**Kick-off: solar ocean wave sensor buoy**

Coastal labs, universities and small survey firms want wave data from their own stretch of water. They buy from a catalogue and launch from small boats, often with one person on deck. We will offer a solar-powered buoy that follows the surface, fixes its motion by GPS, and reports wave height, period and direction by satellite. Plan for 1,500 a year.

What it must do:

- Measure waves with periods from 2 to 25 seconds, moored or adrift.
- Keep itself charged whatever way it faces, with the sun as low as 15 degrees. The instruments average 0.2 W from a 3.7 V supply. From a full charge it must run 200 hours with no sun.
- Come upright by itself from any position in the water.
- Take a mooring pull of 1,000 N, as when a wave lifts it against its line. Customers' moorings end in a 12 mm shackle.
- Meet IP68, and live in sun and salt water all year.
- Show a flashing amber light on every side at night.

Handling:

- No more than 480 mm across and 360 mm high without its mooring gear, so that it fits our customers' deck crates.
- No more than 9 kg ready for the water, including any ballast.
- A gloved hand must find a hold quickly, from the boat or in the water.
- It must stand upright on a flat deck once its mooring gear is off.
- The user must be able to wake it without opening it. With one ordinary hand tool, the user must also be able to reach the recorded data, the switch and a charging port. Doing so must not expose the circuit boards.

Processes and suppliers are open. Please come back with a layout, the numbers behind it and an honest list of what still needs testing.

The designer's answer:

**What the sea and the user ask for**

Three load cases matter: 1,000 N through the mooring, water pressing on every joint, and a capsize. The energy case is small: 0.2 W for 24 h is 4.8 Wh a day. The difficulty is catching it on any heading under a low sun.

**A bowl below, a five-sided roof above**

A flat deck of cells is simplest, but it would lie at the waterline, where water and salt stand on it. I slope the panels at 51° on a tapered roof, which also lifts the antennas.

With the sun at 15°, five 2 W panels give at worst the output of 1.5 panels facing the sun. Four give 1.2. Widening the four would close that gap, but one failed panel would then cost a quarter of the array. Five sides also make a rounder plan. One panel facing full sun for 2.4 h covers the day before losses.

Below the rim is a bowl of 161 mm radius, cut to a flat about 114 mm across. With the mooring plate in its recess, it displaces about 7.3 litres below the rim, which carries 7.5 kg in sea water. The buoy's 5.7 kg and the pull of its chain, 2.8 kg in water, come to 8.5 kg, so the rim lies about 8 mm deep.

The bowl's own stiffness is π × 160² mm² × 1.025 kg/l × g = 0.81 N/mm. With about 3.7 kg of water moving along, the natural period is 2π√(12.6/810) = 0.78 s even without the rim's share, well below the shortest wave.

**Ballast that comes off**

The mass limit would allow a 3.3 kg weight inside the hull. That sinks the rim by about 12 mm, and the user always carries it. Ten links of 16 × 45 chain and a swivel shackle weigh 3.2 kg, hang lower and start the mooring line. Unshackled, the buoy weighs 5.7 kg.

In water the chain pulls with about 27 N, 143 mm below the bowl's centre. At 25° of tilt that alone gives 27 × 0.143 × sin 25° = 1.6 N m.

**One hull without a seam**

Two injection-moulded halves would need large tools and a 1.3 m seam at the waterline. Rotational moulding makes the hull in one piece, and 1,500 a year suits it. I use HDPE with a 9.4 mm wall.

The process wants generous radii and room for powder between opposite walls. The handle bars are therefore 30 mm wide at their widest, which leaves 11 mm between their walls, and are bevelled narrower on top. Three corners are handles, each with an opening of about 65 × 32 mm. Two stay closed, for later sensors.

Moulded faces are not accurate enough to seal on. The top, mouth, gland seats and holes are machined afterwards.

**Holding panels without piercing the hull**

Four screws in each panel would mean twenty fastenings in the wall. Instead, each 112 × 136 × 5 mm panel slides under a lip at its foot, and the clamping ring's skirt covers about 6 mm of its upper end. Foam squeezed from 5 to 3.3 mm presses it outward against both.

The mould has no loose pieces, so a T-slot cutter undercuts the lips. Each overlaps the panel by 6.5 mm. After 0.8 mm of play and the panel's 0.8 mm edge radius, 4.9 mm bears.

**Six openings and two kinds of seal**

The hull is open only at its mouth and at five cable glands. Each M12 gland has a washer on a spot face, 7.9 mm of tapped wall and a lock nut inside.

The ring's five screws stand 106 mm apart, and a plastic ring bows between them. A flat gasket would lose its squeeze there. I use a 150 × 4 mm O-ring squeezed radially: the 3.0 mm gap between spigot and rebate gives 25%, and the cord fills 81% of the space. The spigot's full diameter runs 1.8 mm below the rebate's floor, so a little lift does no harm.

The cover is opened often, so it gets a face seal that does not grip it. A silicone cap on the ring's collar is pressed down by 1.3 of 6.3 mm, or 21%. The cover's screw pockets land on the ring as hard stops. If cover and ring bow by 0.4 mm, an estimate still to be tested, 14% remains. A notch in the rim lets the hex key tip the cover off if the hull has cooled and drawn a vacuum.

Ring, box and lid are injection-moulded ASA, which stands sunlight. The cover is clear polycarbonate, for the lamp.

**The mooring load path**

Bolts through the bottom would be leak paths. A 96 × 8 mm plate of 316 stainless is screwed to five blind inserts instead. In a straight pull each takes 200 N. Over π × 10 × 14 = 440 mm² of plastic that is 0.45 MPa.

The D-ring's straight bar sees about 7,250 N mm. On 8 mm wire that is 144 MPa, against a yield of about 205. The 12 mm shackle pin bends at about 41 MPa. The D-ring folds into the recess, so the buoy stands on its flat bottom.

**Electronics that lift out together**

Everything hangs from one lid. The control board lies flat under it, with the GPS and satellite antennas beneath plastic only. Two bent aluminium brackets carry the power board and motherboard upright and are screwed to both lid and box floor, so the motion sensor moves with the hull.

The user removes five cover screws with a 3 mm hex key and finds the memory card, USB port, charging jack and switch in the lid. The boards stay covered. A magnet held in a recess of the cover wakes the buoy while it is shut. The lamp stands up in a boss on the cover, above the gasket.

Four 18650 cells of 3.5 Ah hold 3.7 × 14 = 52 Wh. The charger gives them 0.6 A, so a flat pack needs 14 / 0.6 = 23.3 h, and about 26 h with the taper at the end.

**Leads with slack**

Behind each panel a hollow holds a loop of lead, so the panel can stand off while its gland is tightened. Inside, each lead hangs slack, is pressed into a comb under the box and plugs in through the floor. The box can be lifted out before it is unplugged.

**Putting it together, and apart**

1. Fit the hull inserts, weld the clip over the D-ring and screw on the plate.
2. Fit glands and lock nuts, then thread the leads and slide in the panels.
3. Lay in the O-ring and screw down the ring.
4. Hang the boards from the lid on the bench, wire them in the open and close the box over them.
5. Plug in the panels, lower the box and fit its two screws.
6. Add the card, gasket and cover. Shackle on the chain at launch.

Changing a panel means taking off the ring, and so disturbing the main seal. That is the price of a hull without panel screws; how the seal is checked afterwards is still open.

**Check against the brief**

Self-righting has still to be shown, and holds up the release.

- Across and high: met, 421 of 480 mm and 320 of 360 mm.
- Mass: to be weighed. By the model's volumes it is 8.9 kg with the chain. That leaves 0.1 kg, and the moulded wall varies, so each hull's charge of powder is weighed to within 2%, or 0.07 kg. The other 0.03 kg is about 1% of the chain, so a greatest chain weight has to be agreed with its supplier.
- Waves of 2 to 25 s: to be tested. The buoy's own period of 0.78 s raises its response to 2 s waves. The processor corrects for it by a curve that has to be measured in a wave tank, adrift and moored.
- Charging on any heading: a clear sun at 15° has about 0.55 of full strength, so 1.5 × 2 W × 0.55 = 1.65 W covers the day in 2.9 h before losses. The losses have to be worked out; to be tested with salt and spray on the panels.
- 200 h without sun: to be tested in the cold with aged cells. 4 × 3.5 × 3.7 / 0.2 = 259 h leaves 23% for cold, ageing, conversion losses and the charge left at the 3.3 V cut-off. If these add up to more, the pack must grow. Cells of 2.8 Ah would charge sooner, but their 207 h would leave only 3%.
- Self-righting: not met by the figures so far. Without the chain I estimate that it rights only from under 78°, and upside down the chain's moment, with sin 180°, is nil. The chain therefore has four links more than the six that would steady the buoy upright: they weigh 4 × 0.27 = 1.1 kg, and hanging over the upturned rim they pull it round with 9 N × 0.19 m = 1.7 N m. Whether that is enough has to be worked out up to 180°, with the chain lying over the hull, and then tested.
- 1,000 N: to be tested. D-ring and shackle pin hold a straight pull by calculation; slanting and repeated pulls, the clip's weld and the hull's floor are unproven, and have to be calculated before release.
- 12 mm shackle: met for the usual pattern. The last link is 22 mm wide inside, and its 16 mm wire fits a jaw of about 20 mm.
- IP68: to be tested. No seal has been measured yet, and the depth and duration to be promised in the catalogue have still to be set.
- Sun and salt: UV-stabilised grades of HDPE and polycarbonate have still to be specified, and 316 can pit in the crevice behind the plate; a year's exposure is to be tested.
- Light all round: lamp and boss are provided; visibility is to be tested.
- Gloved hold: three handles, each for two gloved fingers; to be tried from a boat.
- Standing on a flat deck: met with the chain off and the D-ring folded. The foot is only 114 mm across, so in a rolling boat the buoy must be held, or lashed by a handle with the boat's own line while both hands are at the shackle. The instructions must say so.
- Waking while shut: to be tested, since the magnet must act across 18 mm to the board.
- Access with one tool: met.
- 1,500 a year: the processes suit it; not costed.

The weakest detail is the panel lip. If the moulding puts it further out, less than 4.9 mm bears, so its position is gauged on every hull before the notches are cut. The lid's mould also has a slender core between rim and frame.

design.py (build123d, millimetres) builds the pieces and their assembly, and ends with product, the parts list, where each made piece names the folder of its shop programs. Its other words: bodies: what moves as one, the first standing still; joins: how the copies of a body hold; joints: a tree, each at 0 in the pose drawn; holds_by: the pair that keeps a setting, or hand, or load; flexible: thin and springy; cables: drawn only; order: each copy with the way it comes from, and how far; show: about six seconds of the product at work; stands: false if it is held, hung or bolted down; mounted: what a wall, door or bench holds; slack: loose by nature, but captive; in_place: wound, tied or threaded where it sits; yearly: how many are made in a year; spec: the ratings, loads, sizes and flows of such a product; turn: leaves its place by turning. Part 1 of 2:

FILE: design.py
import functools
import math

from build123d import *


SIDES = 5
PITCH = 360 / SIDES
FACES = [k * PITCH for k in range(SIDES)]  # turns from the front, which faces -y
CORNERS = [a + PITCH / 2 for a in FACES]
CLOSED_CORNERS = [CORNERS[0], CORNERS[2]]
HANDLES = [a for a in CORNERS if a not in CLOSED_CORNERS]
UP = (Align.CENTER, Align.CENTER, Align.MIN)
DOWN = (Align.CENTER, Align.CENTER, Align.MAX)

# Hull: heights from its flat bottom; a FLAT is the distance from the axis to a side of the pentagon
WALL, ROTO_DRAFT = 9.4, 3
COAT, GATHER, CREVICE_R = 8.6, 1.03, 1.5  # the melt gathers a little over the mould's edges, and fills its crevices
BOWL_R, BOWL_Z, BOWL_BLEND = 161, 150.5, 2
RIM_FLAT, RIM_R = 194, 101
RIM_LOW, PARTING, RIM_TOP = 134.5, 156, 166
RIM_TUCK, RIM_EDGE = 6, 6
SLOPE = 51
DECK_FLAT, DECK_R, DECK_TOP_R, FOOT_BLEND = 178.5, 86, 18, 8
HULL_TOP, FACING, MOUTH_D, NECK_FLAT = 276, 1, 152, 87.5
POCKET_ROOT, POCKET_LEAN, POCKET_ANGLE, POCKET_R = 165, 20, 110, 14
POCKET_FLOOR, POCKET_BLEND, RIB_EDGE = 184, 4, 4
HANDLE_END_R, HANDLE_EDGE, HANDLE_TOP, CORNER_AT = 5, 1.5, RIM_TOP + 10, (RIM_FLAT - RIM_R) / math.cos(math.pi / SIDES)
BAR_W, BAR_BEVEL = 30, 51
GRIP_ROOT, GRIP_LEAN, GRIP_ANGLE, GRIP_R, GRIP_TOP_R = 153.5, 14, 82, 34, 8
LIP_L, LIP_FOOT, LIP_TOP, LIP_CREST, LIP_SLOPE, LIP_EDGE = 97, 162.5, 174, 7, 48, 4
LIP_END_SLOPE, LIP_END_R, LIP_END_EDGE = 65, 8, 2
LIP_HOOK = 6.5  # the lip lies flat on this much of the panel's face
NOTCH_D, NOTCH_W, NOTCH_RUN, NOTCH_PLAY = 22, 6, 92, 0.3  # the mould has no loose pieces, so a T-slot cutter undercuts the lip
CREASE_D, CREASE_L, CREASE_AT = 2, 76, (183.3, 156.6)  # the melt leaves a crease inside, behind each lip
RECESS_FLARE, RECESS_BLEND, RECESS_R, NECK_BLEND = 27, 3.6, 6, 8  # the sides flare, so that the ribs fill
HOLLOW_W, HOLLOW_BACK, HOLLOW_FLOOR, HOLLOW_R, HOLLOW_BLEND = 66, 102, 192, 14, 3  # behind each panel: room for a spanner and the lead's loop
WELL_D, WELL_DEPTH, WELL_BLEND = 102, 21, 3  # takes the ballast plate and the folded D-ring
PILOT_D, PILOT_EDGE, PILOT_SHORT = 4, 1.8, 2.5  # moulded pilots gather plastic round the blind inserts, and are drilled out
SEAL_BORE, SEAL_CORD, REBATE_D, REBATE_DEPTH, REBATE_LEAD = 150, 4, 157.4, 5.2, 0.4  # an O-ring lies in a rebate of the mouth

# Solar panels
PANEL_W, PANEL_L, PANEL_T, PANEL_R = 112, 136, 5, 5
PANEL_FLAT, PANEL_Z = 178.5, 167.6  # the line at a panel's lower edge from which its seat and lip are set out
PANEL_PLAY, PANEL_END_PLAY = 0.4, 1.1  # at the seat; the sides flare from there
PANEL_TILT, PANEL_SLIDE = 4, LIP_HOOK + 1.5  # a panel goes under its lip foot first, with its upper end raised
CELLS_W, CELLS_L, CELLS_T, CELLS_CORNER, CELLS_SEAM = 103, 120, 0.8, 14, 1.4
CELL_COLUMNS, CELL_ROWS, CELL_GAP = 2, 6, 0.6
BUSBAR_AT, BUSBAR_W = 27, 3
STUD_INSET, STUD_HEAD, STUD_D = 6, 5.6, 2.8
JUNCTION_AT, JUNCTION = 96, (16, 12, 5)  # potted end of the lead
SEAT_DEPTH, PAD_T, PAD_FITTED, PAD_INSET, PAD_BORDER, PAD_DRAIN = 7.8, 5, 3.3, 5, 13, 10
PANEL_LIFT = PAD_FITTED + PANEL_T - SEAT_DEPTH  # the pad presses the panel out against its lip and the ring
GLAND_D, GLAND_PITCH, GLAND_AT, LEAD_D = 12, 1.5, 123, 3.5  # M12 x 1.5
GLAND_THREAD, GLAND_AF, GLAND_H, GLAND_FLANGE, GLAND_NUT = 15, 15, 22.5, (20, 1.5), (18, 5)  # the long thread takes the tapped wall and a lock nut
GLAND_WASHER_T, GLAND_WASHER = 2, 1.6  # as bought, and squeezed under the flange
SPOT_D, SPOT_DEPTH, SPOT_CHAMFER = 22, 1.5, 0.3  # the washer's seat is faced square to the thread, and its rim holds the washer in
GLAND_SEAT = HOLLOW_FLOOR - SPOT_DEPTH

# Ballast and mooring
PLATE_D, PLATE_T, PLATE_SCREW_AT = 96, 8, 36
PLATE_Z = WELL_DEPTH - PLATE_T
DEE_WIRE, DEE_W, DEE_H, DEE_CORNER = 8, 32, 32, 8
CLIP_T, CLIP_L, CLIP_PLAY = 3, 22, 0.8
DEE_Z = PLATE_Z - DEE_WIRE / 2 - 2 * CLIP_PLAY
PIN_D, JAW_GAP, JAW_CHEEK, JAW_R, JAW_DEPTH, JAW_CROWN = 12, 19, 9, 12, 28, 11
JAW_W = JAW_GAP + 2 * JAW_CHEEK
PIN_L, PIN_PITCH, PIN_NUT = 55, 1.75, (18, 10.8, 14.4)  # ISO 7040 M12: across flats, height of the hexagon, whole height
STEM_D, STEM_HEAD, SWIVEL_PLAY = 12, (17, 6), 0.15
SWIVEL_L = 2 * (JAW_DEPTH + JAW_CROWN) + SWIVEL_PLAY
LINK_WIRE, LINK_PITCH, LINK_W = 16, 45, 54  # DIN 766
LINK_SLOPES = [18, 14, 22, 40, 50, 40, 50, 40, 62, 84]  # from the mooring's end up to the swivel

# Ring, cover and box: heights from the hull's faced top
DRAFT, SLEEVE_DRAFT = 1, 0.7
SHUT_OFF = 4  # the draft where the mould's halves shut on each other
CROWN_FLAT, CROWN_R, CROWN_TOP_R, CROWN_SLOPE = 98.6, 31, 20, 53  # ring and cover share one outer skin
RING_WALL, RING_LOW, RING_WIDE, RING_DECK, RING_TOP = 3, -7, -5, 10, 13.5
RING_STEP_W, RING_PAD_AT, RING_NOTCH_R, RING_NOTCH_AT, SKIRT_R = 76, 78, 10.5, 117.5, 22
BEAD_OUT, BEAD_W, BEAD_EDGE = 1, 3.5, 0.9  # runs along the ring's lower edge and over its arches
RING_SCREW_AT, RING_POCKET_D, RING_SEAT, RING_BOSS_D = 90.5, 11, 3.5, 16
RING_BORE, RIB_T = 112, 2
COLLAR_R, COLLAR_T, COLLAR_TOP = 64, 2.6, 26
# The hull's O-ring is squeezed radially, by a quarter, so that it stays tight where the ring bows between its screws
SPIGOT_D, SPIGOT_T, SPIGOT_LOW, SPIGOT_LEAD = 151.4, 2.4, -10, (1.2, 3)
KEEPER_R, KEEPER_T, BOSS_LOW = 78.2, 1.8, 2.4
RING_BLEND, KEEPER_BLEND = RING_WALL / 2, 0.6  # inside corners, and the floor of the groove between spigot and keeper
# The cover presses on the gasket's two beads from above, so it lifts off freely once its screws are out
GASKET_W, GASKET_LOW, GASKET_SHOULDER, GASKET_SQUEEZE, GASKET_GRIP = 5, 22.5, 27, 1.3, 0.4
GASKET_CROWN, GASKET_BEAD_R, GASKET_VALLEY_W, GASKET_VALLEY_DEPTH = 3.9, 0.7, 1, 1.6
SLEEVE_D, SLEEVE_T, SLEEVE_LOW, SLEEVE_LEAD = 120.8, 1.9, 12, (0.6, 10)  # stiffens the cover and centres it on the box's lid, clear of the gasket
PRY_TURN, PRY_W, PRY_H = CORNERS[1], 14, 3.3  # a notch in the cover's rim, at the back: the screws' hex key hooks in it if the hull has drawn a vacuum
STOPS_AT, STOP_T, STOP_L, STOP_BACK, STOP_PLAY = [-36, -14, 14, 36], 1.5, 6, 89, 0.8  # ribs under the skirt, against each panel's upper end
KEY_TURN, KEY_W, KEY_TOP, KEY_PLAY = FACES[2], 2.4, 21.5, 0.5  # one rib in the collar: box and cover go on one way only
COVER_WALL, COVER_TOP, COVER_EDGE, COVER_LAND, COVER_PLAY = 3, 34, 2.5, 1.6, 0.2
COVER_BLEND, SLEEVE_BLEND, POCKET_BACK_BLEND = COVER_WALL / 2, 1, COVER_WALL / 4  # inside corners; those beside the gasket are smaller, to leave its seat flat
COVER_BEAD_OUT, COVER_BEAD_W, COVER_BEAD_EDGE = 0.8, 2.6, 0.6  # runs along the cover's stepped rim
DOME_R, DOME_H = 60, 1.4
COVER_SCREW_AT, COVER_BOSS_D, POCKET_EDGE = 78, 12, 1.5
COVER_POCKET = dict(back=71, width=22, spread=28, floor=13.5, flare=6)
BEACON_AT, BEACON_D, BEACON_TOP_D, BEACON_H = 37.5, 32, 18, 10  # the magnet recess lies opposite
BEACON_FLUTES, FLUTE_D, BEACON_BLEND = 8, 2, 3
RECESS_D, RECESS_MOUTH, RECESS_Z = 24, 31, 32.5  # a hand magnet held here wakes the buoy
TOP_TURN = FACES[1]  # ring, cover and box, on the hull

LID_R, LID_WALL, LID_TOP, LID_STEP, LID_STEP_Y = 58, 2.2, 26, 22, -9.5
LID_BLEND, LID_STEP_BLEND, LID_RIB_BLEND = LID_WALL / 2, 1.5, LID_WALL / 4  # inside corners; the rim and the step are one wall larger outside
LID_RIB_T = 1.5  # the frame under the lid
LID_SCREW_AT, LID_BOSS_D = 52, 10
LID_POCKET = dict(back=46, width=11, spread=22, floor=RING_DECK + 2.4, flare=2)
FINGER_NOTCH = dict(back=45.5, width=17, spread=20, floor=19, flare=2)
CARD_AT, CARD_SLOT = (21, -24), (26, 3.4)
USB_AT, USB_WINDOW = (-11, -26), (11, 7)  # USB micro-B; the socket lies low, so its window takes the plug's whole body
JACK_AT, JACK_D, JACK_H, JACK_BODY = (-11, -35.7), 8, 7.5, (9, 8, 4.5)  # DC socket 3.5 x 1.35
LAMPS_AT, LAMP_HOLE = [(-26.5, -29), (-32.5, -29)], 3.6
SWITCH_AT, SWITCH_BODY, SWITCH_LEVER, SWITCH_TRAVEL = (17, -34), (11.6, 4, 5), (2.5, 2, 4), 2.5
STROBE_D, STROBE_H, STROBE_HOLE, STROBE_LIFT = 5, 8.6, 7, 17  # the lamp stands up in the boss, on a spacer

# Inside the box
BOX_W, BOX_R, BOX_H, BOX_WALL = 88, 20, 130, 2.2
BOX_BLEND, BOX_RIB_BLEND = BOX_WALL / 2, BOX_WALL / 4
BOX_FLOOR = RING_DECK - BOX_H + BOX_WALL
EARS = [(x, y) for x in (-18, 18) for y in (-47.3, 47.3)]
EAR_D, EAR_T, EAR_BLEND = 8, 2.4, 0.5
BOX_SCREW = dict(d=2.9, length=9.5, head=5.5, height=2.4, pilot=2.3, clear=3.4, post=7)
BOARD_SCREW = dict(d=2.2, length=6.5, head=4.2, height=1.8, pilot=1.75, clear=2.7, post=5.2)
PCB_T = 1.6
CONTROL_W, CONTROL_R, CONTROL_TOP = 82, 17, 14.5
CONTROL_Z = CONTROL_TOP - PCB_T
CONTROL_SCREWS = [(0, 35), (2, -34)]
UPRIGHT_W, UPRIGHT_H, UPRIGHT_Z = 77, 126, BOX_FLOOR + 1.5
MAIN_Y, POWER_Y = -20.9, 1  # back faces of motherboard and power board
MAIN_PASS, POWER_PASS, PASS_DEPTH = (-23, 4), (-23, 18), 16  # cut-outs in their upper edges, for the harness
BRACKET_T, BRACKET_W, BRACKET_L = 1.5, 12, CONTROL_Z - BOX_FLOOR
BRACKET_SPAN, BRACKET_Y = POWER_Y - PCB_T - MAIN_Y, (POWER_Y - PCB_T + MAIN_Y) / 2
FLANGE_W, FLANGE_L, FLANGE_HOLE, FLANGES_AT = 10, 14, 9, (14, 104)
HEAD_L, HEAD_HOLE, HEAD_POST = 21.5, 17, 8  # the head is longer than the foot, so that a straight driver reaches its screw
UPRIGHT_SCREWS = [(side * (UPRIGHT_W / 2 - FLANGE_HOLE), y) for side in (-1, 1) for y in FLANGES_AT]
HEAD_SCREWS = [(side * (UPRIGHT_W / 2 - HEAD_HOLE), BRACKET_Y) for side in (-1, 1)]
FOOT_SCREWS = [(side * (UPRIGHT_W / 2 - FLANGE_HOLE), BRACKET_Y) for side in (-1, 1)]
LEAD_PORTS, PORT, PORT_Y = [-20, -10, 0, 10, 20], (48, 14), POWER_Y - 5.5
BOX_UNDER, LEAD_BEND = RING_DECK - BOX_H, 13
COMB_L, COMB_T, COMB_H, COMB_GRIP, COMB_Y = 52, 1.2, 19, 0.5, PORT_Y - LEAD_BEND
CELL_D, CELL_L, CELL_COUNT, PACK_CAP = 18.6, 65, 4, 5
PACK_Y, CRADLE_H, CRADLE_PLAY = 20, 22, 0.75
CUSHION_T, CUSHION_FITTED, CUSHION_R = 3, 2.2, 8
PACK_Z = BOX_FLOOR + CUSHION_FITTED
TIE_W, TIE_T = 4.8, 1.3
PATCH, PATCHES_AT, PATCH_FEED = (25, 25, 4), [(-22, 19), (22, 19)], 2.5
MODEM, MODEM_AT, MODEM_HOLES = (31.5, 29.6, 8.1), (-14, 36), [(-12, 11), (12, 11)]
MODEM_LIFT, MODEM_PLUG_Y, MODEM_PLUG, MODEM_SOCKET = 4, -9, (4.8, 2, 3), (6.5, 4, 3)  # Samtec ST4 in SS4: 20 ways at 0.4 pitch
STORE, STORE_AT, STORE_TAB, STORE_PITCH = (39, 17, 3.5), (-3, 10), (3.5, 3, 0.2), 7  # the supercapacitor that gives the modem its bursts
CARD, CARD_TOP = (24, 32, 2.1), 28  # SD card
SOCKET, SOCKET_DEPTH, SOCKET_GRIP = (28, 15, 3), 13.5, 0.04
DESICCANT, DESICCANT_Z = (40, 40, 7), -18
HARNESS_D, WIRE_D, COAX_D = 2.6, 1.3, 1.2

# Sockets of the harness, x and y on their boards
SOCKET_ROW = 96  # on the outer faces of both upright boards
POWER_BATTERY, POWER_MAIN, POWER_CONTROL = (26, SOCKET_ROW), (-16, SOCKET_ROW), (9, SOCKET_ROW)
MAIN_POWER, MAIN_CONTROL = (-16, SOCKET_ROW), (1, SOCKET_ROW)
CONTROL_MAIN, CONTROL_POWER, CONTROL_COAX = (-6.5, BRACKET_Y), (9, BRACKET_Y), (22, 10)
PH_MATED, GH_MATED, PH_PITCH, HARNESS_BEND, COAX_X, COAX_H = 8.6, 7.3, 2, 8.5, -21, 1.5

# Fasteners: thread, head or body diameter, height or length, key
BUTTON_HEADS = {5: (9.5, 2.75, 3), 4: (7.6, 2.2, 2.5), 3: (5.7, 1.65, 2), 2.5: (4.7, 1.4, 1.5)}  # ISO 7380
WASHER = (5.3, 10, 1)  # ISO 7089 M5
SUNK_HEAD, SUNK_KEY, PLATE_SCREW, PLATE_SCREW_L = 13.44, 4, 6, 20  # ISO 10642 M6
PLATE_INSERT, RING_INSERT, COVER_INSERT, LID_INSERT, BRACKET_INSERT = (6, 10, 14), (5, 7, 9.5), (5, 7, 5), (4, 5.6, 5), (3, 4, 4)
PLATE_INSERT_PITCH, PLATE_INSERT_HOLE = 1.5, 8.8  # these inserts cut their own thread
CLINCH_BODY, CLINCH_SHANK = (6.3, 1.5), (4.2, 0.9)  # self-clinching nut M3
INSERT_ROOM, M3_CLEAR, M4_CLEAR, M5_CLEAR, M6_CLEAR = 1.2, 3.6, 4.8, 5.8, 6.6


def tan(angle):
    return math.tan(math.radians(angle))


def sin(angle):
    return math.sin(math.radians(angle))


def cos(angle):
    return math.cos(math.radians(angle))


def turned(angles):
    return Locations(*[Rot(0, 0, a) for a in angles])


def level(shape, z):
    """The edges that lie flat at this height."""
    return shape.edges().filter_by(lambda e: all(abs((e @ t).Z - z) < 1e-3 for t in (0, 0.4, 1)))


def pentagon(flat, radius, z):
    with BuildSketch(Plane.XY.offset(z)) as outline:
        RegularPolygon(flat, SIDES, major_radius=False, rotation=90)
        fillet(outline.vertices(), radius)
    return outline.sketch


def peg(d, start, end, draft=DRAFT):
    """A boss or core pin that is d across at start and widens toward end."""
    wide = d / 2 + abs(end - start) * tan(draft)
    with BuildPart() as pin:
        with BuildSketch(Plane.XZ):
            Polygon(*[(0, start), (d / 2, start), (wide, end), (0, end)][:: 1 if end > start else -1], align=None)
        revolve(axis=Axis.Z)
    return pin.part


def round_wall(radius, thickness, tip, root):
    """A drafted ring that has this thickness at its tip."""
    half, more = thickness / 2, abs(root - tip) * tan(DRAFT)
    with BuildPart() as wall:
        with BuildSketch(Plane.XZ):
            corners = [(radius - half, tip), (radius + half, tip), (radius + half + more, root), (radius - half - more, root)]
            Polygon(*corners[:: 1 if root > tip else -1], align=None)
        revolve(axis=Axis.Z)
    return wall.part


def block(length, width, radius, start, end, draft=DRAFT):
    """A rib or window core that has these sizes at start and widens toward end."""
    more = abs(end - start) * tan(draft)
    sections = []
    for z, grow in ((start, 0), (end, more)):
        with BuildSketch(Plane.XY.offset(z)) as section:
            RectangleRounded(length + 2 * grow, width + 2 * grow, radius + grow)
        sections.append(section.sketch)
    with BuildPart() as rib:
        loft(sections, ruled=True)
    return rib.part


# ---- Hull. Its recesses are drawn on the -y side; grown by WALL, each gives its own back inside.
PANEL_SEAT = Pos(0, -PANEL_FLAT, PANEL_Z) * Rot(SLOPE, 0, 0) * Pos(0, 0, -SEAT_DEPTH)
PANEL_FACE = PANEL_SEAT * Pos(0, 0, PAD_FITTED + PANEL_T)


def rim_section(z, inset):
    step = inset + abs(z - PARTING) * tan(RIM_TUCK if z < PARTING else ROTO_DRAFT)
    return pentagon(RIM_FLAT - step, RIM_R - step, z)


def deck_section(z, inset):
    share, step = (z - RIM_TOP) / (HULL_TOP - RIM_TOP), inset / sin(SLOPE)
    return pentagon(DECK_FLAT - (z - RIM_TOP) / tan(SLOPE) - step, DECK_R + (DECK_TOP_R - DECK_R) * share - step, z)


def bowl(inset):
    with BuildPart() as ball:
        with BuildSketch(Plane.XZ):
            with Locations((0, BOWL_Z)):
                Circle(BOWL_R - inset)
            with Locations((0, inset)):
                Rectangle(BOWL_R, RIM_LOW, align=Align.MIN, mode=Mode.INTERSECT)
        revolve(axis=Axis.Z)
    return ball.part


def vee(root, angle, radius, grow):
    tip, depth = (radius + grow) / sin(angle / 2) - radius - root, 100 / tan(angle / 2)
    with BuildSketch() as section:
        Polygon((0, tip), (-depth * tan(angle / 2), tip - depth), (depth * tan(angle / 2), tip - depth), align=None)
        fillet(section.vertices().sort_by(Axis.Y)[-1], radius + grow)
    return section.sketch


def vee_section(z, grow):
    return vee(POCKET_ROOT - (z - PARTING) * tan(POCKET_LEAN), POCKET_ANGLE, POCKET_R, grow)


def corner_groove(floor, grow):
    """The V between two ribs, leaning in toward the top."""
    with BuildPart() as groove:
        with BuildSketch(Plane.XY.offset(floor)):
            add(vee_section(floor, grow / cos(POCKET_LEAN)))
        extrude(amount=(HULL_TOP - floor) / cos(POCKET_LEAN), dir=(0, sin(POCKET_LEAN), cos(POCKET_LEAN)))
    return groove.part


def closed_pocket(grow, floor=POCKET_FLOOR, blend=POCKET_BLEND):
    with BuildPart() as pocket:
        add(corner_groove(floor - grow, grow))
        fillet(level(pocket, floor - grow).sort_by(Axis.Y)[1:], blend + grow)
    return pocket.part


def grip_section(z, grow):
    """The groove behind a handle: it leans in and narrows toward the top, and has only draft below the parting."""
    rise = max(z - PARTING, 0)
    radius = GRIP_R + (GRIP_TOP_R - GRIP_R) * rise / (HULL_TOP - PARTING)
    return vee(GRIP_ROOT - rise * tan(GRIP_LEAN), GRIP_ANGLE, radius, grow + max(PARTING - z, 0) * tan(DRAFT))


def grip_groove(grow):
    """The groove above the opening."""
    with BuildPart() as groove:
        loft([Pos(0, 0, z) * grip_section(z, grow) for z in (HANDLE_TOP, HULL_TOP)], ruled=True)
    return groove.part


def handle_section(z, grow):
    """The opening between the groove and the handle's bar, narrowest at the parting."""
    flare = abs(z - PARTING) * tan(ROTO_DRAFT if z > PARTING else DRAFT)
    bevel = max((z - PARTING) * tan(BAR_BEVEL) + grow / cos(BAR_BEVEL), (PARTING - z) * tan(DRAFT) + grow)
    round_ends = GATHER * grow if z < PARTING else grow / cos(BAR_BEVEL / 2)
    with BuildSketch(Plane.XY.offset(z)) as section:
        add(grip_section(z, GATHER * grow if z > PARTING else grow))
        with Locations((0, -CORNER_AT)):
            Circle(RIM_R - BAR_W + bevel, mode=Mode.INTERSECT)
        fillet([section.vertices().sort_by(Axis.X)[k] for k in (0, -1)], HANDLE_END_R + flare + round_ends)
    return section.sketch


def handle_opening(grow):
    waist = PARTING - grow * (1 / cos(BAR_BEVEL) - 1) / (tan(BAR_BEVEL) + tan(DRAFT))
    with BuildPart() as opening:
        loft([handle_section(z, grow) for z in sorted({RIM_LOW / 2, waist, PARTING, HANDLE_TOP})], ruled=True)
    return opening.part


def panel_recess(grow):
    depth, sections = 20, []
    for rise in (-grow, depth):
        side = PANEL_PLAY + GATHER * grow / cos(RECESS_FLARE) + rise * tan(RECESS_FLARE)
        with BuildSketch(Plane(PANEL_SEAT).offset(rise)) as section:
            with Locations((0, -PANEL_END_PLAY - grow - rise * tan(ROTO_DRAFT))):
                RectangleRounded(PANEL_W + 2 * side, PANEL_L + 50, RECESS_R + side - PANEL_PLAY, align=(Align.CENTER, Align.MIN))
        sections.append(section.sketch)
    with BuildPart() as recess:
        loft(sections, ruled=True)
        split(bisect_by=Plane(Pos(0, grow - NECK_FLAT, HULL_TOP) * Rot(90 - ROTO_DRAFT, 0, 0)))
        fillet(recess.edges().filter_by(Axis.X).sort_by(Axis.Z)[2], NECK_BLEND + grow)
        seat = recess.faces().sort_by(PANEL_SEAT.z_axis)[0]
        fillet(seat.edges().sort_by(Axis.Z)[:-1], RECESS_BLEND + min(grow, COAT))
    return recess.part


def gland_hollow(grow):
    with BuildPart() as hollow:
        with BuildSketch(Plane.XY.offset(HOLLOW_FLOOR - grow)):
            with Locations((0, grow - HOLLOW_BACK)):
                RectangleRounded(HOLLOW_W + 2 * grow, 70, HOLLOW_R + grow, align=(Align.CENTER, Align.MAX))
        extrude(amount=HULL_TOP - HOLLOW_FLOOR, taper=-ROTO_DRAFT)
        fillet(level(hollow, HOLLOW_FLOOR - grow), HOLLOW_BLEND + grow)
    return hollow.part


def panel_lip():
    """The ridge that catches a panel's lower edge."""
    back, low = (PANEL_FACE * Pos(0, LIP_HOOK)).position.Y, LIP_FOOT
    rise = LIP_TOP - low
    with BuildPart() as lip:
        with BuildSketch(Plane.YZ) as section:
            Polygon((back + rise * tan(DRAFT), low), (back, LIP_TOP), (back - LIP_CREST, LIP_TOP), (back - LIP_CREST - rise / tan(LIP_SLOPE), low), align=None)
            fillet(section.vertices().group_by(Axis.Y)[-1].sort_by(Axis.X)[0], LIP_EDGE)
        extrude(amount=LIP_L / 2, both=True)
        with BuildSketch(Plane.XZ) as front:
            with Locations((0, low)):
                Trapezoid(LIP_L, rise + 0.5, LIP_END_SLOPE, align=(Align.CENTER, Align.MIN))
            fillet(front.vertices().group_by(Axis.Y)[-1], LIP_END_R)
        extrude(amount=RIM_FLAT, mode=Mode.INTERSECT)
        fillet(lip.edges(Select.NEW).filter_by(lambda e: e.center().Y < back - 1 and e.center().Z > RIM_TOP), LIP_END_EDGE)
    return lip.part


NOTCH_Y = NOTCH_D / 2 - NOTCH_PLAY  # the cutter's path, up the slope from the panel's lower edge


def lip_notch():
    """Milled under the lip: its roof lies flat on the panel's face, and its back stops the panel's end."""
    with BuildPart() as notch:
        with BuildSketch(Plane(PANEL_FACE)):
            with Locations((0, NOTCH_Y)):
                SlotCenterToCenter(NOTCH_RUN, NOTCH_D)
        extrude(amount=-NOTCH_W)
    return notch.part


def gland_hole():
    """A spot face, and the tapped hole with its chamfer."""
    with BuildPart() as hole:
        Cylinder(SPOT_D / 2, 2 * SPOT_DEPTH, align=UP)
        Cone(GLAND_D / 2, GLAND_D / 2 + SPOT_CHAMFER, SPOT_CHAMFER, align=DOWN)
        Cylinder(GLAND_D / 2, 2 * WALL, align=DOWN)
    return hole.part


def mould_peg(d, root, tip, edge, grow):
    """A drafted peg of the mould with a rounded tip, or the plastic that melts onto it."""
    with BuildPart() as pin:
        end = tip + math.copysign(grow, tip - root)
        add(peg(d + 2 * grow, end, root))
        fillet(level(pin, end), edge + grow)
    return pin.part


def mould_pegs(grow):
    """The well for the ballast plate, and the pilots of all inserts."""
    with BuildPart() as pegs:
        add(mould_peg(WELL_D, -1, WELL_DEPTH, WELL_BLEND, grow))
        with turned(FACES), Locations((0, -PLATE_SCREW_AT)):
            add(mould_peg(PILOT_D, WELL_DEPTH - 1, PLATE_HOLE_END, PILOT_EDGE, GATHER * grow))
        with turned(CORNERS), Locations((0, -RING_SCREW_AT)):
            add(mould_peg(PILOT_D, HULL_TOP + FACING + 1, RING_HOLE_END + PILOT_SHORT, PILOT_EDGE, GATHER * grow))
    return pegs.part


RING_HOLE_END = HULL_TOP - RING_INSERT[2] - 1
PLATE_HOLE_END = WELL_DEPTH + PLATE_INSERT[2] + 1


@functools.cache
def hull_skin():
    """The outside, as it leaves the mould."""
    with BuildPart() as skin:
        loft([rim_section(z, 0) for z in (RIM_LOW, PARTING, RIM_TOP)], ruled=True)
        fillet(level(skin, RIM_LOW) + level(skin, RIM_TOP), RIM_EDGE)
        loft([deck_section(PARTING, 0), deck_section(HULL_TOP + FACING + RIB_EDGE, 0)], ruled=True)
        fillet(skin.edges(Select.NEW), FOOT_BLEND)
        add(bowl(0))
        fillet(level(skin, RIM_LOW).filter_by(lambda e: e.is_closed), BOWL_BLEND)
        with turned(CLOSED_CORNERS):
            add(closed_pocket(0), mode=Mode.SUBTRACT)
        fillet(skin.edges(Select.NEW), RIB_EDGE)
        with turned(HANDLES):
            add(handle_opening(0) + grip_groove(0), mode=Mode.SUBTRACT)
        cut = skin.edges(Select.NEW)
        fillet(cut.filter_by(lambda e: e.center().Z > RIM_TOP), RIB_EDGE)
        fillet(skin.edges().filter_by(lambda e: e in cut and e.center().Z < RIM_LOW + 0.1), HANDLE_EDGE)
        with turned(FACES):
            add(panel_recess(0), mode=Mode.SUBTRACT)
        fillet(skin.edges(Select.NEW), RIB_EDGE)
        split(bisect_by=Plane.XY.offset(HULL_TOP + FACING), keep=Keep.BOTTOM)
        with turned(FACES):
            add(gland_hollow(0), mode=Mode.SUBTRACT)
            add(panel_lip())
        add(mould_pegs(0), mode=Mode.SUBTRACT)
        fillet(level(skin, 0).sort_by(SortBy.RADIUS)[0], RIB_EDGE)
    return skin.part


@functools.cache
def hull_room():
    """The inside, one wall from every face of the mould."""
    low, top = RIM_LOW + WALL, RIM_TOP - WALL / GATHER
    with BuildPart() as room:
        loft([rim_section(z, WALL) for z in (low, top)], ruled=True)
        fillet(level(room, low) + level(room, top), CREVICE_R)
        loft([deck_section(top, WALL), deck_section(HULL_TOP + FACING - WALL, WALL)], ruled=True)
        fillet(room.faces().filter_by(Plane.XY).sort_by(Axis.Z)[1].inner_wires()[0].edges(), FOOT_BLEND + COAT)
        add(bowl(WALL))
        fillet(level(room, low).filter_by(lambda e: e.is_closed), BOWL_BLEND + COAT)
        with turned(CLOSED_CORNERS):
            add(closed_pocket(WALL), mode=Mode.SUBTRACT)
        with turned(HANDLES):
            add(handle_opening(WALL) + grip_groove(GATHER * WALL), mode=Mode.SUBTRACT)
        with turned(FACES):
            add(panel_recess(WALL), mode=Mode.SUBTRACT)
            add(gland_hollow(WALL), mode=Mode.SUBTRACT)
        with turned(FACES), Locations((0, -CREASE_AT[0], CREASE_AT[1])):
            Cylinder(CREASE_D / 2, CREASE_L, rotation=(0, 90, 0))
        add(mould_pegs(WALL), mode=Mode.SUBTRACT)
        fillet(room.edges().sort_by(Axis.Z)[0], CREVICE_R)
    return room.part


def make_hull():
    with BuildPart() as hull:
        add(hull_skin())
        add(hull_room(), mode=Mode.SUBTRACT)
        split(bisect_by=Plane.XY.offset(HULL_TOP), keep=Keep.BOTTOM)  # faced for the ring
        with Locations((0, 0, HULL_TOP)):
            Cylinder(MOUTH_D / 2, 2 * WALL, align=DOWN, mode=Mode.SUBTRACT)
            Cylinder(REBATE_D / 2, REBATE_DEPTH, align=DOWN, mode=Mode.SUBTRACT)
            Cone(REBATE_D / 2, REBATE_D / 2 + REBATE_LEAD, REBATE_LEAD, align=DOWN, mode=Mode.SUBTRACT)
        with turned(FACES):
            add(lip_notch(), mode=Mode.SUBTRACT)
        with turned(FACES), Locations((0, -GLAND_AT, GLAND_SEAT)):
            add(gland_hole(), mode=Mode.SUBTRACT)
        with turned(CORNERS), Locations((0, -RING_SCREW_AT, HULL_TOP)):
            Cylinder(RING_INSERT[1] / 2, HULL_TOP - RING_HOLE_END, align=DOWN, mode=Mode.SUBTRACT)
        with turned(FACES), Locations((0, -PLATE_SCREW_AT, WELL_DEPTH)):
            Cylinder(PLATE_INSERT_HOLE / 2, PLATE_HOLE_END - WELL_DEPTH, align=UP, mode=Mode.SUBTRACT)
            with Locations((0, 0, PLATE_HOLE_END - WELL_DEPTH)):
                Cone(PLATE_INSERT_HOLE / 2, 0, PLATE_INSERT_HOLE / 2 / tan(59), align=UP, mode=Mode.SUBTRACT)
    return hull.part


def make_ballast_plate():
    # The rotational mould holds no insert, so the plate is screwed into its well
    with BuildPart() as plate:
        Cylinder(PLATE_D / 2, PLATE_T, align=UP)
        with turned(FACES), Locations(Pos(0, -PLATE_SCREW_AT) * Rot(180, 0, 0)):
            CounterSinkHole(M6_CLEAR / 2, SUNK_HEAD / 2, counter_sink_angle=90)
    return plate.part


def make_panel_pad():
    with BuildPart() as pad:
        with BuildSketch():
            RectangleRounded(PANEL_W - 2 * PAD_INSET, PANEL_L - 2 * PAD_INSET, PANEL_R)
            RectangleRounded(PANEL_W - 2 * PAD_BORDER, PANEL_L - 2 * PAD_BORDER, PANEL_R, mode=Mode.SUBTRACT)
            Rectangle(PAD_DRAIN, PANEL_L, align=(Align.CENTER, Align.MAX), mode=Mode.SUBTRACT)  # drains the hollow behind the panel
        extrude(amount=PAD_T)
    return pad.part


# ---- Clamping ring and cover
def crown_section(z, inset=0, land=0):
    """The skin at this height; with a land, its outline that much lower, as the foot of an upright edge."""
    step = inset / sin(CROWN_SLOPE) - land * tan(DRAFT)
    radius = CROWN_R + (CROWN_TOP_R - CROWN_R) * (z - RING_WIDE) / (COVER_TOP - RING_WIDE)
    return pentagon(CROWN_FLAT - (z - RING_WIDE) / tan(CROWN_SLOPE) - step, radius - step, z - land)


def skirt_section(z):
    """The inside of the ring's skirt, which lies on the five panels."""
    return pentagon(PANEL_FLAT + PANEL_LIFT / sin(SLOPE) - (HULL_TOP + z - PANEL_Z) / tan(SLOPE), SKIRT_R, z)


def side_steps(grow):
    """The ring is lower along its sides and round its collar than at its corners."""
    half, low = RING_STEP_W / 2 + grow, RING_DECK - grow
    with BuildPart() as step:
        with BuildSketch(Plane.XZ):
            Polygon((-half, low), (half, low), (half + 3, low + 8), (-half - 3, low + 8), align=None)
        extrude(amount=CROWN_FLAT + 10)
    with BuildPart() as steps:
        with turned(FACES):
            add(step.part)
        add(peg(2 * (RING_PAD_AT + grow), low, low + 8, 20))
    return steps.part


def scoop(back, width, spread, floor, flare, grow=0, blend=0):
    """A pocket on the -y side, open upward and outward; blend rounds the foot of its walls."""
    sections = []
    for rise in (0, 30):
        y, depth = grow + rise * tan(2 * DRAFT) - back, 30
        half = width / 2 + grow * tan(45 - spread / 2) + rise * tan(flare)
        with BuildSketch(Plane.XY.offset(floor - grow + rise)) as section:
            Polygon((half, y), (-half, y), (-half - depth * tan(spread), y - depth), (half + depth * tan(spread), y - depth), align=None)
            fillet(section.vertices().group_by(Axis.Y)[-1], 4 + grow)
        sections.append(section.sketch)
    with BuildPart() as pocket:
        loft(sections, ruled=True)
        if blend:
            fillet(level(pocket, floor - grow).sort_by(Axis.Y)[1:], blend)
    return pocket.part


def hanging_sleeve(d, thickness, lead, tip, root):
    """A tube that hangs from root. It is d across above its lead-in cone, and has little draft."""
    (less, rise), inner, more = lead, d / 2 - thickness, (root - tip) * tan(SLEEVE_DRAFT)
    with BuildPart() as sleeve:
        with BuildSketch(Plane.XZ):
            Polygon((inner, tip), (d / 2 - less, tip), (d / 2, tip + rise), (d / 2 + (root - tip - rise) * tan(SLEEVE_DRAFT), root), (inner - more, root), align=None)
        revolve(axis=Axis.Z)
    return sleeve.part


def panel_stop():
    """A rib whose foot lies square to the slope, just above a panel's upper end."""
    end = Pos(0, 0, -HULL_TOP) * PANEL_FACE * Pos(0, PANEL_L + STOP_PLAY) * Rot(-90, 0, 0)
    with BuildPart() as stop:
        with Locations((0, -STOP_BACK - STOP_L / 2)):
            add(block(STOP_T, STOP_L, 0.5, RING_LOW + 1.2, RING_TOP))
        split(bisect_by=Plane(end))
    return stop.part


def key(play=0, draft=DRAFT):
    """The rib inside the collar; with play, the notch that passes over it."""
    inner = RING_BORE / 2 + 0.4 - 3 * play
    with BuildPart() as rib:
        with turned([KEY_TURN]), Locations((0, -(inner + COLLAR_R) / 2)):
            add(block(KEY_W + 2 * play, COLLAR_R - inner, 0.5, KEY_TOP + play, RING_DECK, draft))
    return rib.part


def ring_skin(inset):
    with BuildPart() as skin:
        loft([crown_section(RING_WIDE, inset, RING_WIDE - RING_LOW), crown_section(RING_WIDE, inset), crown_section(RING_TOP, inset)], ruled=True)
    return skin.part


def ring_bead():
    with BuildPart() as band:
        Cylinder(RING_NOTCH_AT, BEAD_W, align=UP)
        with turned(CORNERS), Locations((0, -RING_NOTCH_AT)):
            add(peg(2 * (RING_NOTCH_R + BEAD_W), RING_TOP - RING_LOW, 0, 5))
    with BuildPart() as bead:
        with Locations((0, 0, RING_LOW)):
            add(band.part)
        add(ring_skin(-BEAD_OUT), mode=Mode.INTERSECT)
        fillet(bead.edges(Select.NEW).filter_by(lambda e: e.center().Z > RING_WIDE + 0.1), BEAD_EDGE)
    return bead.part


def make_clamping_ring():
    under = RING_DECK - RING_WALL
    spigot = hanging_sleeve(SPIGOT_D, SPIGOT_T, SPIGOT_LEAD, SPIGOT_LOW, under + 1)
    with BuildPart() as room:
        loft([skirt_section(RING_LOW - 1), skirt_section(RING_TOP - RING_WALL)], ruled=True)
        fillet(level(room, RING_TOP - RING_WALL), RING_BLEND)
        add(side_steps(RING_WALL), mode=Mode.SUBTRACT)
        fillet(room.edges(Select.NEW), RING_BLEND)
        add(spigot, mode=Mode.SUBTRACT)
        add(round_wall(KEEPER_R, KEEPER_T, 0, RING_TOP), mode=Mode.SUBTRACT)  # shuts the O-ring's rebate
        roots = level(room, under).filter_by(lambda e: e.is_closed).sort_by(SortBy.RADIUS)
        fillet(roots[1:3], KEEPER_BLEND)
        fillet([roots[0], roots[3]], RING_BLEND)
        with turned(FACES):
            with Locations((0, -COVER_SCREW_AT)):
                add(peg(COVER_BOSS_D, BOSS_LOW, RING_TOP), mode=Mode.SUBTRACT)
            with Locations(*[(x, 0) for x in STOPS_AT]):
                add(panel_stop(), mode=Mode.SUBTRACT)
        with turned(CORNERS):
            with Locations((0, -RING_SCREW_AT)):  # these bosses land on the hull
                add(peg(RING_BOSS_D, 0, RING_TOP), mode=Mode.SUBTRACT)
            with Locations((0, -(RING_BORE / 2 + RING_SCREW_AT) / 2)):
                add(block(RIB_T, RING_SCREW_AT - RING_BORE / 2 - 6, 0.5, BOSS_LOW + 1, RING_TOP), mode=Mode.SUBTRACT)
    with BuildPart() as ring:
        add(ring_skin(0))
        add(ring_bead())
        add(side_steps(0), mode=Mode.SUBTRACT)
        add(room.part, mode=Mode.SUBTRACT)
        add(spigot)
        add(round_wall(COLLAR_R, COLLAR_T, COLLAR_TOP, under + 1))
        fillet(ring.edges(Select.NEW), RING_BLEND)
        add(key())
        add(peg(RING_BORE, RING_DECK, RING_LOW), mode=Mode.SUBTRACT)
        with turned([0, 180]), Locations((LID_SCREW_AT, 0)):  # lugs for the box
            add(peg(LID_BOSS_D, BOSS_LOW, RING_DECK))
            with Locations((LID_BOSS_D / 2, 0)):
                add(block(LID_BOSS_D, LID_BOSS_D - 2, 1, under, RING_DECK))
            add(insert_hole(LID_INSERT), mode=Mode.SUBTRACT)
        with turned(FACES), Locations((0, -COVER_SCREW_AT)):
            add(insert_hole(COVER_INSERT), mode=Mode.SUBTRACT)
        with turned(CORNERS):
            with Locations((0, -RING_NOTCH_AT)):  # arches over the tips of the ribs
                add(peg(2 * RING_NOTCH_R, RING_LOW - 1, RING_TOP), mode=Mode.SUBTRACT)
            with Locations((0, -RING_SCREW_AT)):
                add(peg(RING_POCKET_D, RING_SEAT, RING_TOP + 1), mode=Mode.SUBTRACT)
                Cylinder(M5_CLEAR / 2, RING_TOP, align=UP, mode=Mode.SUBTRACT)
    return ring.part


def insert_hole(insert):
    _, d, length = insert
    return peg(d - 0.1, RING_DECK - length - INSERT_ROOM, RING_DECK, DRAFT / 2)


def make_cover_gasket():
    """A cap of 40 Shore A that grips the collar; its two beads seal under the cover's top, and keep it upright. It is drawn free."""
    shoulder, top = GASKET_SHOULDER - GASKET_LOW, COVER_TOP - COVER_WALL + GASKET_SQUEEZE - GASKET_LOW
    foot, crown = GASKET_W / 2, GASKET_CROWN / 2
    with BuildPart() as gasket:
        with BuildSketch(Plane.XZ) as section:
            with Locations((COLLAR_R, 0)):
                Polygon((-foot, 0), (foot, 0), (foot, shoulder), (crown, top), (-crown, top), (-foot, shoulder), align=None)
                Rectangle(COLLAR_T - GASKET_GRIP, COLLAR_TOP - GASKET_LOW, align=(Align.CENTER, Align.MIN), mode=Mode.SUBTRACT)
            with Locations((COLLAR_R, top)):
                SlotOverall(2 * GASKET_VALLEY_DEPTH, GASKET_VALLEY_W, rotation=90, mode=Mode.SUBTRACT)
            fillet(section.vertices().group_by(Axis.Y)[-1], GASKET_BEAD_R)
        revolve(axis=Axis.Z)
    return gasket.part


def dome(z):
    radius = (DOME_R ** 2 + DOME_H ** 2) / (2 * DOME_H)
    with BuildPart() as crown:
        with Locations((0, 0, z + DOME_H - radius)):
            Sphere(radius, rotation=(0, 90, 0))
        split(bisect_by=Plane.XY.offset(z))
    return crown.part


def beacon(inset):
    """The boss over the strobe."""
    with BuildPart() as boss:
        with Locations((BEACON_AT, 0, COVER_TOP - inset)):
            Cone(BEACON_D / 2 - inset / 2, BEACON_TOP_D / 2 - inset / 2, BEACON_H, align=UP)
        fillet(level(boss, COVER_TOP + BEACON_H - inset), 2 - inset / 2)
    return boss.part


def magnet_recess(grow):
    with BuildPart() as recess:
        with Locations((-BEACON_AT, 0, RECESS_Z - grow)):
            Cone(RECESS_D / 2 + grow / 2, RECESS_MOUTH / 2 + grow / 2, COVER_TOP + DOME_H - RECESS_Z, align=UP)
    return recess.part


def beacon_flute():
    """A lens rib up the side of the boss."""
    foot, head = Vector(BEACON_D / 2 - 0.5, 0, COVER_TOP), Vector(BEACON_TOP_D / 2 + 0.6, 0, COVER_TOP + BEACON_H - 1.5)
    with BuildPart() as flute:
        with Locations(Plane(foot, z_dir=head - foot)):
            Cylinder(FLUTE_D / 2, (head - foot).length, align=UP)
        fillet(flute.edges().filter_by(GeomType.CIRCLE), 0.45 * FLUTE_D)
    return flute.part


def corner_steps(grow=0):
    """Where the cover's rim steps up over the ring's corners, and once more for the pry notch."""
    top = RING_TOP + COVER_PLAY
    with BuildPart() as corners:
        Cylinder(CROWN_FLAT + 10, top + grow, align=UP)
        with Locations((0, 0, -COVER_PLAY)):
            add(side_steps(-COVER_PLAY - grow), mode=Mode.SUBTRACT)
        with BuildSketch(Plane(Rot(0, 0, PRY_TURN) * Pos(0, -RING_PAD_AT - 5, top) * Rot(90, 0, 0))) as notch:
            Trapezoid(PRY_W + 2 * grow, PRY_H + grow, 70, align=(Align.CENTER, Align.MIN))
            fillet(notch.vertices().group_by(Axis.Y)[-1], COVER_EDGE + grow)
        extrude(amount=CROWN_FLAT - RING_PAD_AT)
    return corners.part


def cover_skin(inset):
    foot = RING_DECK + COVER_LAND
    with BuildPart() as skin:
        loft([crown_section(foot, inset, COVER_LAND), crown_section(foot, inset), crown_section(COVER_TOP, inset)], ruled=True)
    return skin.part


def cover_bead():
    with BuildPart() as bead:
        add(corner_steps(COVER_BEAD_W))
        add(cover_skin(-COVER_BEAD_OUT), mode=Mode.INTERSECT)
        fillet(bead.edges(Select.NEW).filter_by(lambda e: e.center().Z > RING_DECK + COVER_LAND + 0.1), COVER_BEAD_EDGE)
    return bead.part

def make_cover():
    inner = COVER_TOP - COVER_WALL
    with BuildPart() as room:
        loft([crown_section(RING_DECK - 1, COVER_WALL), crown_section(inner, COVER_WALL)], ruled=True)
        fillet(level(room, inner), COVER_BLEND)
        add(dome(inner))
        add(beacon(COVER_WALL))
        add(magnet_recess(COVER_WALL), mode=Mode.SUBTRACT)
        with turned(FACES):
            add(scoop(**COVER_POCKET, grow=COVER_POCKET["floor"] - RING_DECK), mode=Mode.SUBTRACT)
        fillet(room.edges(Select.NEW).filter_by(lambda e: e.center().Z > RING_DECK + 1), POCKET_BACK_BLEND)
    with BuildPart() as cover:
        add(cover_skin(0))
        fillet(level(cover, COVER_TOP), COVER_EDGE)
        add(dome(COVER_TOP))
        with turned(FACES):
            add(scoop(**COVER_POCKET, blend=COVER_BLEND), mode=Mode.SUBTRACT)
        fillet(cover.edges(Select.NEW), POCKET_EDGE)
        add(cover_bead())
        add(beacon(0))
        fillet(cover.edges(Select.NEW), BEACON_BLEND)
        with Locations((BEACON_AT, 0)), PolarLocations(0, BEACON_FLUTES, start_angle=180 / BEACON_FLUTES):
            add(beacon_flute())
        add(magnet_recess(0), mode=Mode.SUBTRACT)
        fillet(cover.edges(Select.NEW), POCKET_EDGE)
        add(room.part, mode=Mode.SUBTRACT)
        add(corner_steps(), mode=Mode.SUBTRACT)
        add(hanging_sleeve(SLEEVE_D, SLEEVE_T, SLEEVE_LEAD, SLEEVE_LOW, inner + 1))
        fillet(cover.edges(Select.NEW), SLEEVE_BLEND)
        add(key(KEY_PLAY), mode=Mode.SUBTRACT)
        with turned(FACES), Locations((0, -COVER_SCREW_AT)):
            add(peg(M5_CLEAR, RING_DECK - 1, COVER_TOP), mode=Mode.SUBTRACT)
    return cover.part


# ---- Electronics box
def lid_blank(radius, inset):
    """A drafted disc with a step in its top: the ports lie lower than the antennas."""
    edge, low, top, far = LID_STEP_Y + inset, LID_STEP - inset, LID_TOP - inset, radius + 1
    with BuildPart() as blank:
        add(peg(2 * (radius - (top - RING_DECK) * tan(DRAFT)), top, RING_DECK))
        with BuildSketch(Plane.YZ) as step:
            Polygon((-far, low), (edge - 1, low), (edge, top), (far, top), (far, top + 1), (-far, top + 1), align=None)
            fillet(step.vertices().sort_by_distance((edge - 1, low))[0], LID_BLEND + inset)
            fillet(step.vertices().sort_by_distance((edge, top))[0], LID_STEP_BLEND + LID_WALL - inset)
        extrude(amount=far, both=True, mode=Mode.SUBTRACT)
    return blank.part


def lid_body(inset):
    with BuildPart() as body:
        add(lid_blank(LID_R - inset, inset))
        side = body.faces().filter_by(GeomType.CONE)[0]
        fillet(side.edges().filter_by(lambda e: (e @ 0.5).Z > LID_STEP - inset - 0.1), LID_BLEND + LID_WALL - inset)
        with BuildPart(mode=Mode.SUBTRACT):
            with turned([90, -90]):  # these floors are flat underneath, where they seat on the ring
                add(scoop(**LID_POCKET, grow=inset * 1.1, blend=0 if inset else LID_BLEND))
            with turned([180]):
                add(scoop(**FINGER_NOTCH, grow=inset, blend=LID_BLEND + inset))
        if inset:
            fillet(body.edges(Select.NEW).filter_by(lambda e: e.center().Z > RING_DECK + 0.1), LID_RIB_BLEND)
    return body.part


def make_box_lid():
    with BuildPart() as ribs:
        add(block(BOX_W, BOX_W, BOX_R, RING_DECK, LID_TOP))  # a frame that meets the rim of the box
        add(block(BOX_W - 2 * LID_RIB_T, BOX_W - 2 * LID_RIB_T, BOX_R - LID_RIB_T, LID_TOP, RING_DECK), mode=Mode.SUBTRACT)
        with Locations(*EARS):
            add(peg(BOX_SCREW["post"], RING_DECK, LID_TOP))
        with Locations(*CONTROL_SCREWS):
            add(peg(BOARD_SCREW["post"], CONTROL_TOP, LID_TOP))
        with Locations(*HEAD_SCREWS):
            add(peg(HEAD_POST, CONTROL_TOP, LID_TOP))
    with BuildPart() as room:
        add(lid_blank(LID_R, LID_WALL))
        add(ribs.part, mode=Mode.SUBTRACT)
        fillet(room.edges(Select.NEW).filter_by(lambda e: e.center().Z > LID_STEP - LID_WALL - 0.1), LID_RIB_BLEND)
        add(lid_body(LID_WALL), mode=Mode.INTERSECT)
    with BuildPart() as lid:
        add(lid_body(0))
        add(room.part, mode=Mode.SUBTRACT)
        add(key(KEY_PLAY, SHUT_OFF), mode=Mode.SUBTRACT)
        for places, d in ((EARS, BOX_SCREW["pilot"]), (CONTROL_SCREWS, BOARD_SCREW["pilot"]), (HEAD_SCREWS, BRACKET_INSERT[1] - 0.1)):
            for x, y in places:  # cored to just under the top
                with Locations((x, y)):
                    add(peg(d, (LID_TOP if y > LID_STEP_Y else LID_STEP) - 1.5, RING_DECK, DRAFT / 2), mode=Mode.SUBTRACT)
        with Locations((LID_SCREW_AT, 0), (-LID_SCREW_AT, 0)):
            add(peg(M4_CLEAR, RING_DECK, LID_TOP), mode=Mode.SUBTRACT)
        for at, (length, width) in ((CARD_AT, CARD_SLOT), (USB_AT, USB_WINDOW), (SWITCH_AT, (SWITCH_LEVER[0] + SWITCH_TRAVEL + 1, SWITCH_LEVER[1] + 1))):
            with Locations(at):
                add(block(length, width, 0.8, LID_STEP - LID_WALL, LID_TOP), mode=Mode.SUBTRACT)
        for at, d in ((JACK_AT, JACK_D + 0.6), *[(lamp, LAMP_HOLE) for lamp in LAMPS_AT]):
            with Locations(at):
                add(peg(d, LID_STEP - LID_WALL, LID_TOP), mode=Mode.SUBTRACT)
        with Locations((BEACON_AT, 0)):
            add(peg(STROBE_HOLE, LID_TOP, CONTROL_TOP), mode=Mode.SUBTRACT)
    return lid.part


def box_body(inset):
    less = 2 * (inset + (BOX_H - inset) * tan(DRAFT))
    return block(BOX_W - less, BOX_W - less, BOX_R - less / 2, RING_DECK - BOX_H + inset, RING_DECK)


TIE_Y = CELL_D / 2 + TIE_T / 2


def lead_comb():
    """Strain relief under the floor: each lead is pressed up into a tapered cut-out."""
    half, tip, seat = (LEAD_D - COMB_GRIP) / 2, BOX_UNDER - COMB_H, BOX_UNDER - LEAD_BEND + LEAD_D / 2
    throat = half + (seat - tip) * tan(DRAFT)
    with BuildPart() as comb:
        add(block(COMB_L, COMB_T, 0.5, tip, BOX_UNDER))
        with BuildSketch(Plane.XZ):
            with Locations(*[(x, 0) for x in LEAD_PORTS]):
                Polygon((-throat - 1, tip), (throat + 1, tip), (throat, tip + 1.5), (half, seat), (-half, seat), (-throat, tip + 1.5), align=None)
        extrude(amount=2 * COMB_T, both=True, mode=Mode.SUBTRACT)
    return comb.part


def make_box():
    with BuildPart() as cradle, Locations((0, PACK_Y)):  # for the battery: ribs before and behind each end cell, and one at each end
        with GridLocations((CELL_COUNT - 1) * CELL_D, CELL_D + PCB_T + 2 * CRADLE_PLAY, 2, 2):
            add(block(CELL_D + 10, PCB_T, 0.5, BOX_FLOOR + CRADLE_H, BOX_UNDER))
        with GridLocations(CELL_COUNT * CELL_D + 5 + 2 * CRADLE_PLAY, 0, 2, 1):
            add(block(5, PCB_T, 0.5, BOX_FLOOR + CRADLE_H, BOX_UNDER))
    with BuildPart() as room:
        add(box_body(BOX_WALL))
        fillet(level(room, BOX_FLOOR), BOX_BLEND)
        add(cradle.part, mode=Mode.SUBTRACT)
        fillet(room.edges(Select.NEW).filter_by(lambda e: e.center().Z < BOX_FLOOR + CRADLE_H - 1), BOX_RIB_BLEND)
    with BuildPart() as box:
        add(box_body(0))
        fillet(level(box, BOX_UNDER), BOX_BLEND + BOX_WALL)
        with Locations(*[(x, y - math.copysign(1.5, y)) for x, y in EARS]):
            add(block(EAR_D, EAR_D + 2.6, EAR_D / 2 - 0.1, RING_DECK - EAR_T, RING_DECK))
        fillet(box.edges(Select.NEW).filter_by(lambda e: e.center().Z < RING_DECK - 0.1), EAR_BLEND)
        add(room.part, mode=Mode.SUBTRACT)
        with Locations(*EARS):
            add(peg(BOX_SCREW["clear"], RING_DECK - EAR_T, RING_DECK), mode=Mode.SUBTRACT)
        with Locations(*FOOT_SCREWS):
            add(peg(M3_CLEAR, BOX_FLOOR, BOX_UNDER), mode=Mode.SUBTRACT)
        with Locations((0, POWER_Y - PORT[1] / 2)):  # window for the panels' plugs, and for a finger
            add(block(*PORT, 2, BOX_FLOOR, BOX_UNDER), mode=Mode.SUBTRACT)
        with Locations((0, COMB_Y)):
            add(lead_comb())
        fillet(level(box, BOX_UNDER).filter_by(lambda e: abs(e.center().Y - COMB_Y) < COMB_T and abs(e.center().X) < COMB_L / 2 + 1), BOX_RIB_BLEND)
        with Locations((0, PACK_Y - TIE_Y), (0, PACK_Y + TIE_Y)):
            add(block(TIE_W + 2, TIE_T + 1, 0.5, BOX_FLOOR, BOX_UNDER), mode=Mode.SUBTRACT)
    return box.part


def make_battery_cushion():
    with BuildPart() as cushion:
        with BuildSketch():
            RectangleRounded(CELL_COUNT * CELL_D, CELL_D, CUSHION_R)
        extrude(amount=CUSHION_T)
    return cushion.part


def channel(width, left, right):
    """A strip with a leg bent up at each end, about the middle of its outer face."""
    t = BRACKET_T
    with BuildSketch() as section:
        for inset, mode in ((0, Mode.ADD), (t, Mode.SUBTRACT)):
            with BuildSketch(mode=mode) as outline:
                with Locations((0, inset)):
                    Rectangle(width - 2 * inset, max(left, right), align=(Align.CENTER, Align.MIN))
                fillet(outline.vertices().group_by(Axis.Y)[0], 2 * t - inset)
        with Locations((0, left)):
            Rectangle(width, right, align=(Align.MAX, Align.MIN), mode=Mode.SUBTRACT)
    return section.sketch


FLANGES_X = [UPRIGHT_Z - BOX_FLOOR + y for y in FLANGES_AT]
BRACKET_NUTS = [  # on the inner faces of the foot and of the four flanges
    Pos(BRACKET_T, 0, FLANGE_HOLE) * Rot(0, 90, 0),
    *[Pos(x, side * (BRACKET_SPAN / 2 - BRACKET_T), FLANGE_HOLE) * Rot(side * 90, 0, 0) for x in FLANGES_X for side in (-1, 1)]]


def make_board_bracket():
    """Its head hangs from the lid and its foot is screwed to the box's floor; its flanges carry both upright boards."""
    with BuildPart() as bracket:
        with BuildSketch(Plane.XZ), Locations((BRACKET_L / 2, 0)):
            add(channel(BRACKET_L, FLANGE_L, HEAD_L))
        extrude(amount=BRACKET_W / 2, both=True)
        with BuildSketch(*[Plane.YZ.offset(x) for x in FLANGES_X]):
            add(channel(BRACKET_SPAN, FLANGE_L, FLANGE_L))
        extrude(amount=FLANGE_W / 2, both=True)
        fillet(bracket.edges(Select.NEW).filter_by(Axis.Z), BRACKET_T / 2)
        fillet((level(bracket, FLANGE_L) + level(bracket, HEAD_L)).filter_by(lambda e: e.length < 2 * BRACKET_T), BRACKET_T)
        with Locations(*BRACKET_NUTS):
            Cylinder(CLINCH_SHANK[0] / 2, BRACKET_T, align=DOWN, mode=Mode.SUBTRACT)
        with Locations(Pos(BRACKET_L, 0, HEAD_HOLE) * Rot(0, 90, 0)):
            Cylinder(M3_CLEAR / 2, BRACKET_T, align=DOWN, mode=Mode.SUBTRACT)
    return bracket.part


def upright_board(cut_out, holes=()):
    with BuildPart() as board:
        with BuildSketch() as outline:
            Rectangle(UPRIGHT_W, UPRIGHT_H, align=(Align.CENTER, Align.MIN))
            with Locations((cut_out[0], UPRIGHT_H)):
                Rectangle(cut_out[1] - cut_out[0], PASS_DEPTH, align=(Align.MIN, Align.MAX), mode=Mode.SUBTRACT)
            fillet(outline.vertices(), 1.5)
            for at, d in (*[(at, M3_CLEAR) for at in UPRIGHT_SCREWS], *holes):
                with Locations(at):
                    Circle(d / 2, mode=Mode.SUBTRACT)
        extrude(amount=PCB_T)
    return board.part


MODEM_SCREWS = [(MODEM_AT[0] + x, MODEM_AT[1] + y) for x, y in MODEM_HOLES]
SWITCH_PINS = [(SWITCH_AT[0] + k * SWITCH_TRAVEL, SWITCH_AT[1]) for k in (-1, 0, 1)]
STROBE_PINS = [(BEACON_AT, -1.27), (BEACON_AT, 1.27)]
JACK_PINS = [(JACK_AT[0] + x, JACK_AT[1]) for x in (-3, 0)]
FEED_PINS = [(x, y - PATCH_FEED) for x, y in PATCHES_AT]
PIN_HOLE = 1


def make_motherboard():
    return upright_board(MAIN_PASS, [(at, 2.7) for at in MODEM_SCREWS])


def make_power_board():
    return upright_board(POWER_PASS)


def make_control_board():
    with BuildPart() as board:
        with BuildSketch():
            RectangleRounded(CONTROL_W, CONTROL_W, CONTROL_R)
            with Locations(*CONTROL_SCREWS):
                Circle(BOARD_SCREW["clear"] / 2, mode=Mode.SUBTRACT)
            with Locations(*HEAD_SCREWS):
                Circle(M3_CLEAR / 2, mode=Mode.SUBTRACT)
            with Locations(CARD_AT):
                RectangleRounded(*CARD_SLOT, 1, mode=Mode.SUBTRACT)
            with Locations(*SWITCH_PINS, *STROBE_PINS, *JACK_PINS, *FEED_PINS):
                Circle(PIN_HOLE / 2, mode=Mode.SUBTRACT)
        extrude(amount=PCB_T)
    return board.part


# ---- Bought parts
STUDS = [(x * (PANEL_W / 2 - STUD_INSET), y * (PANEL_L / 2 - STUD_INSET)) for x in (-1, 1) for y in (-1, 1)]
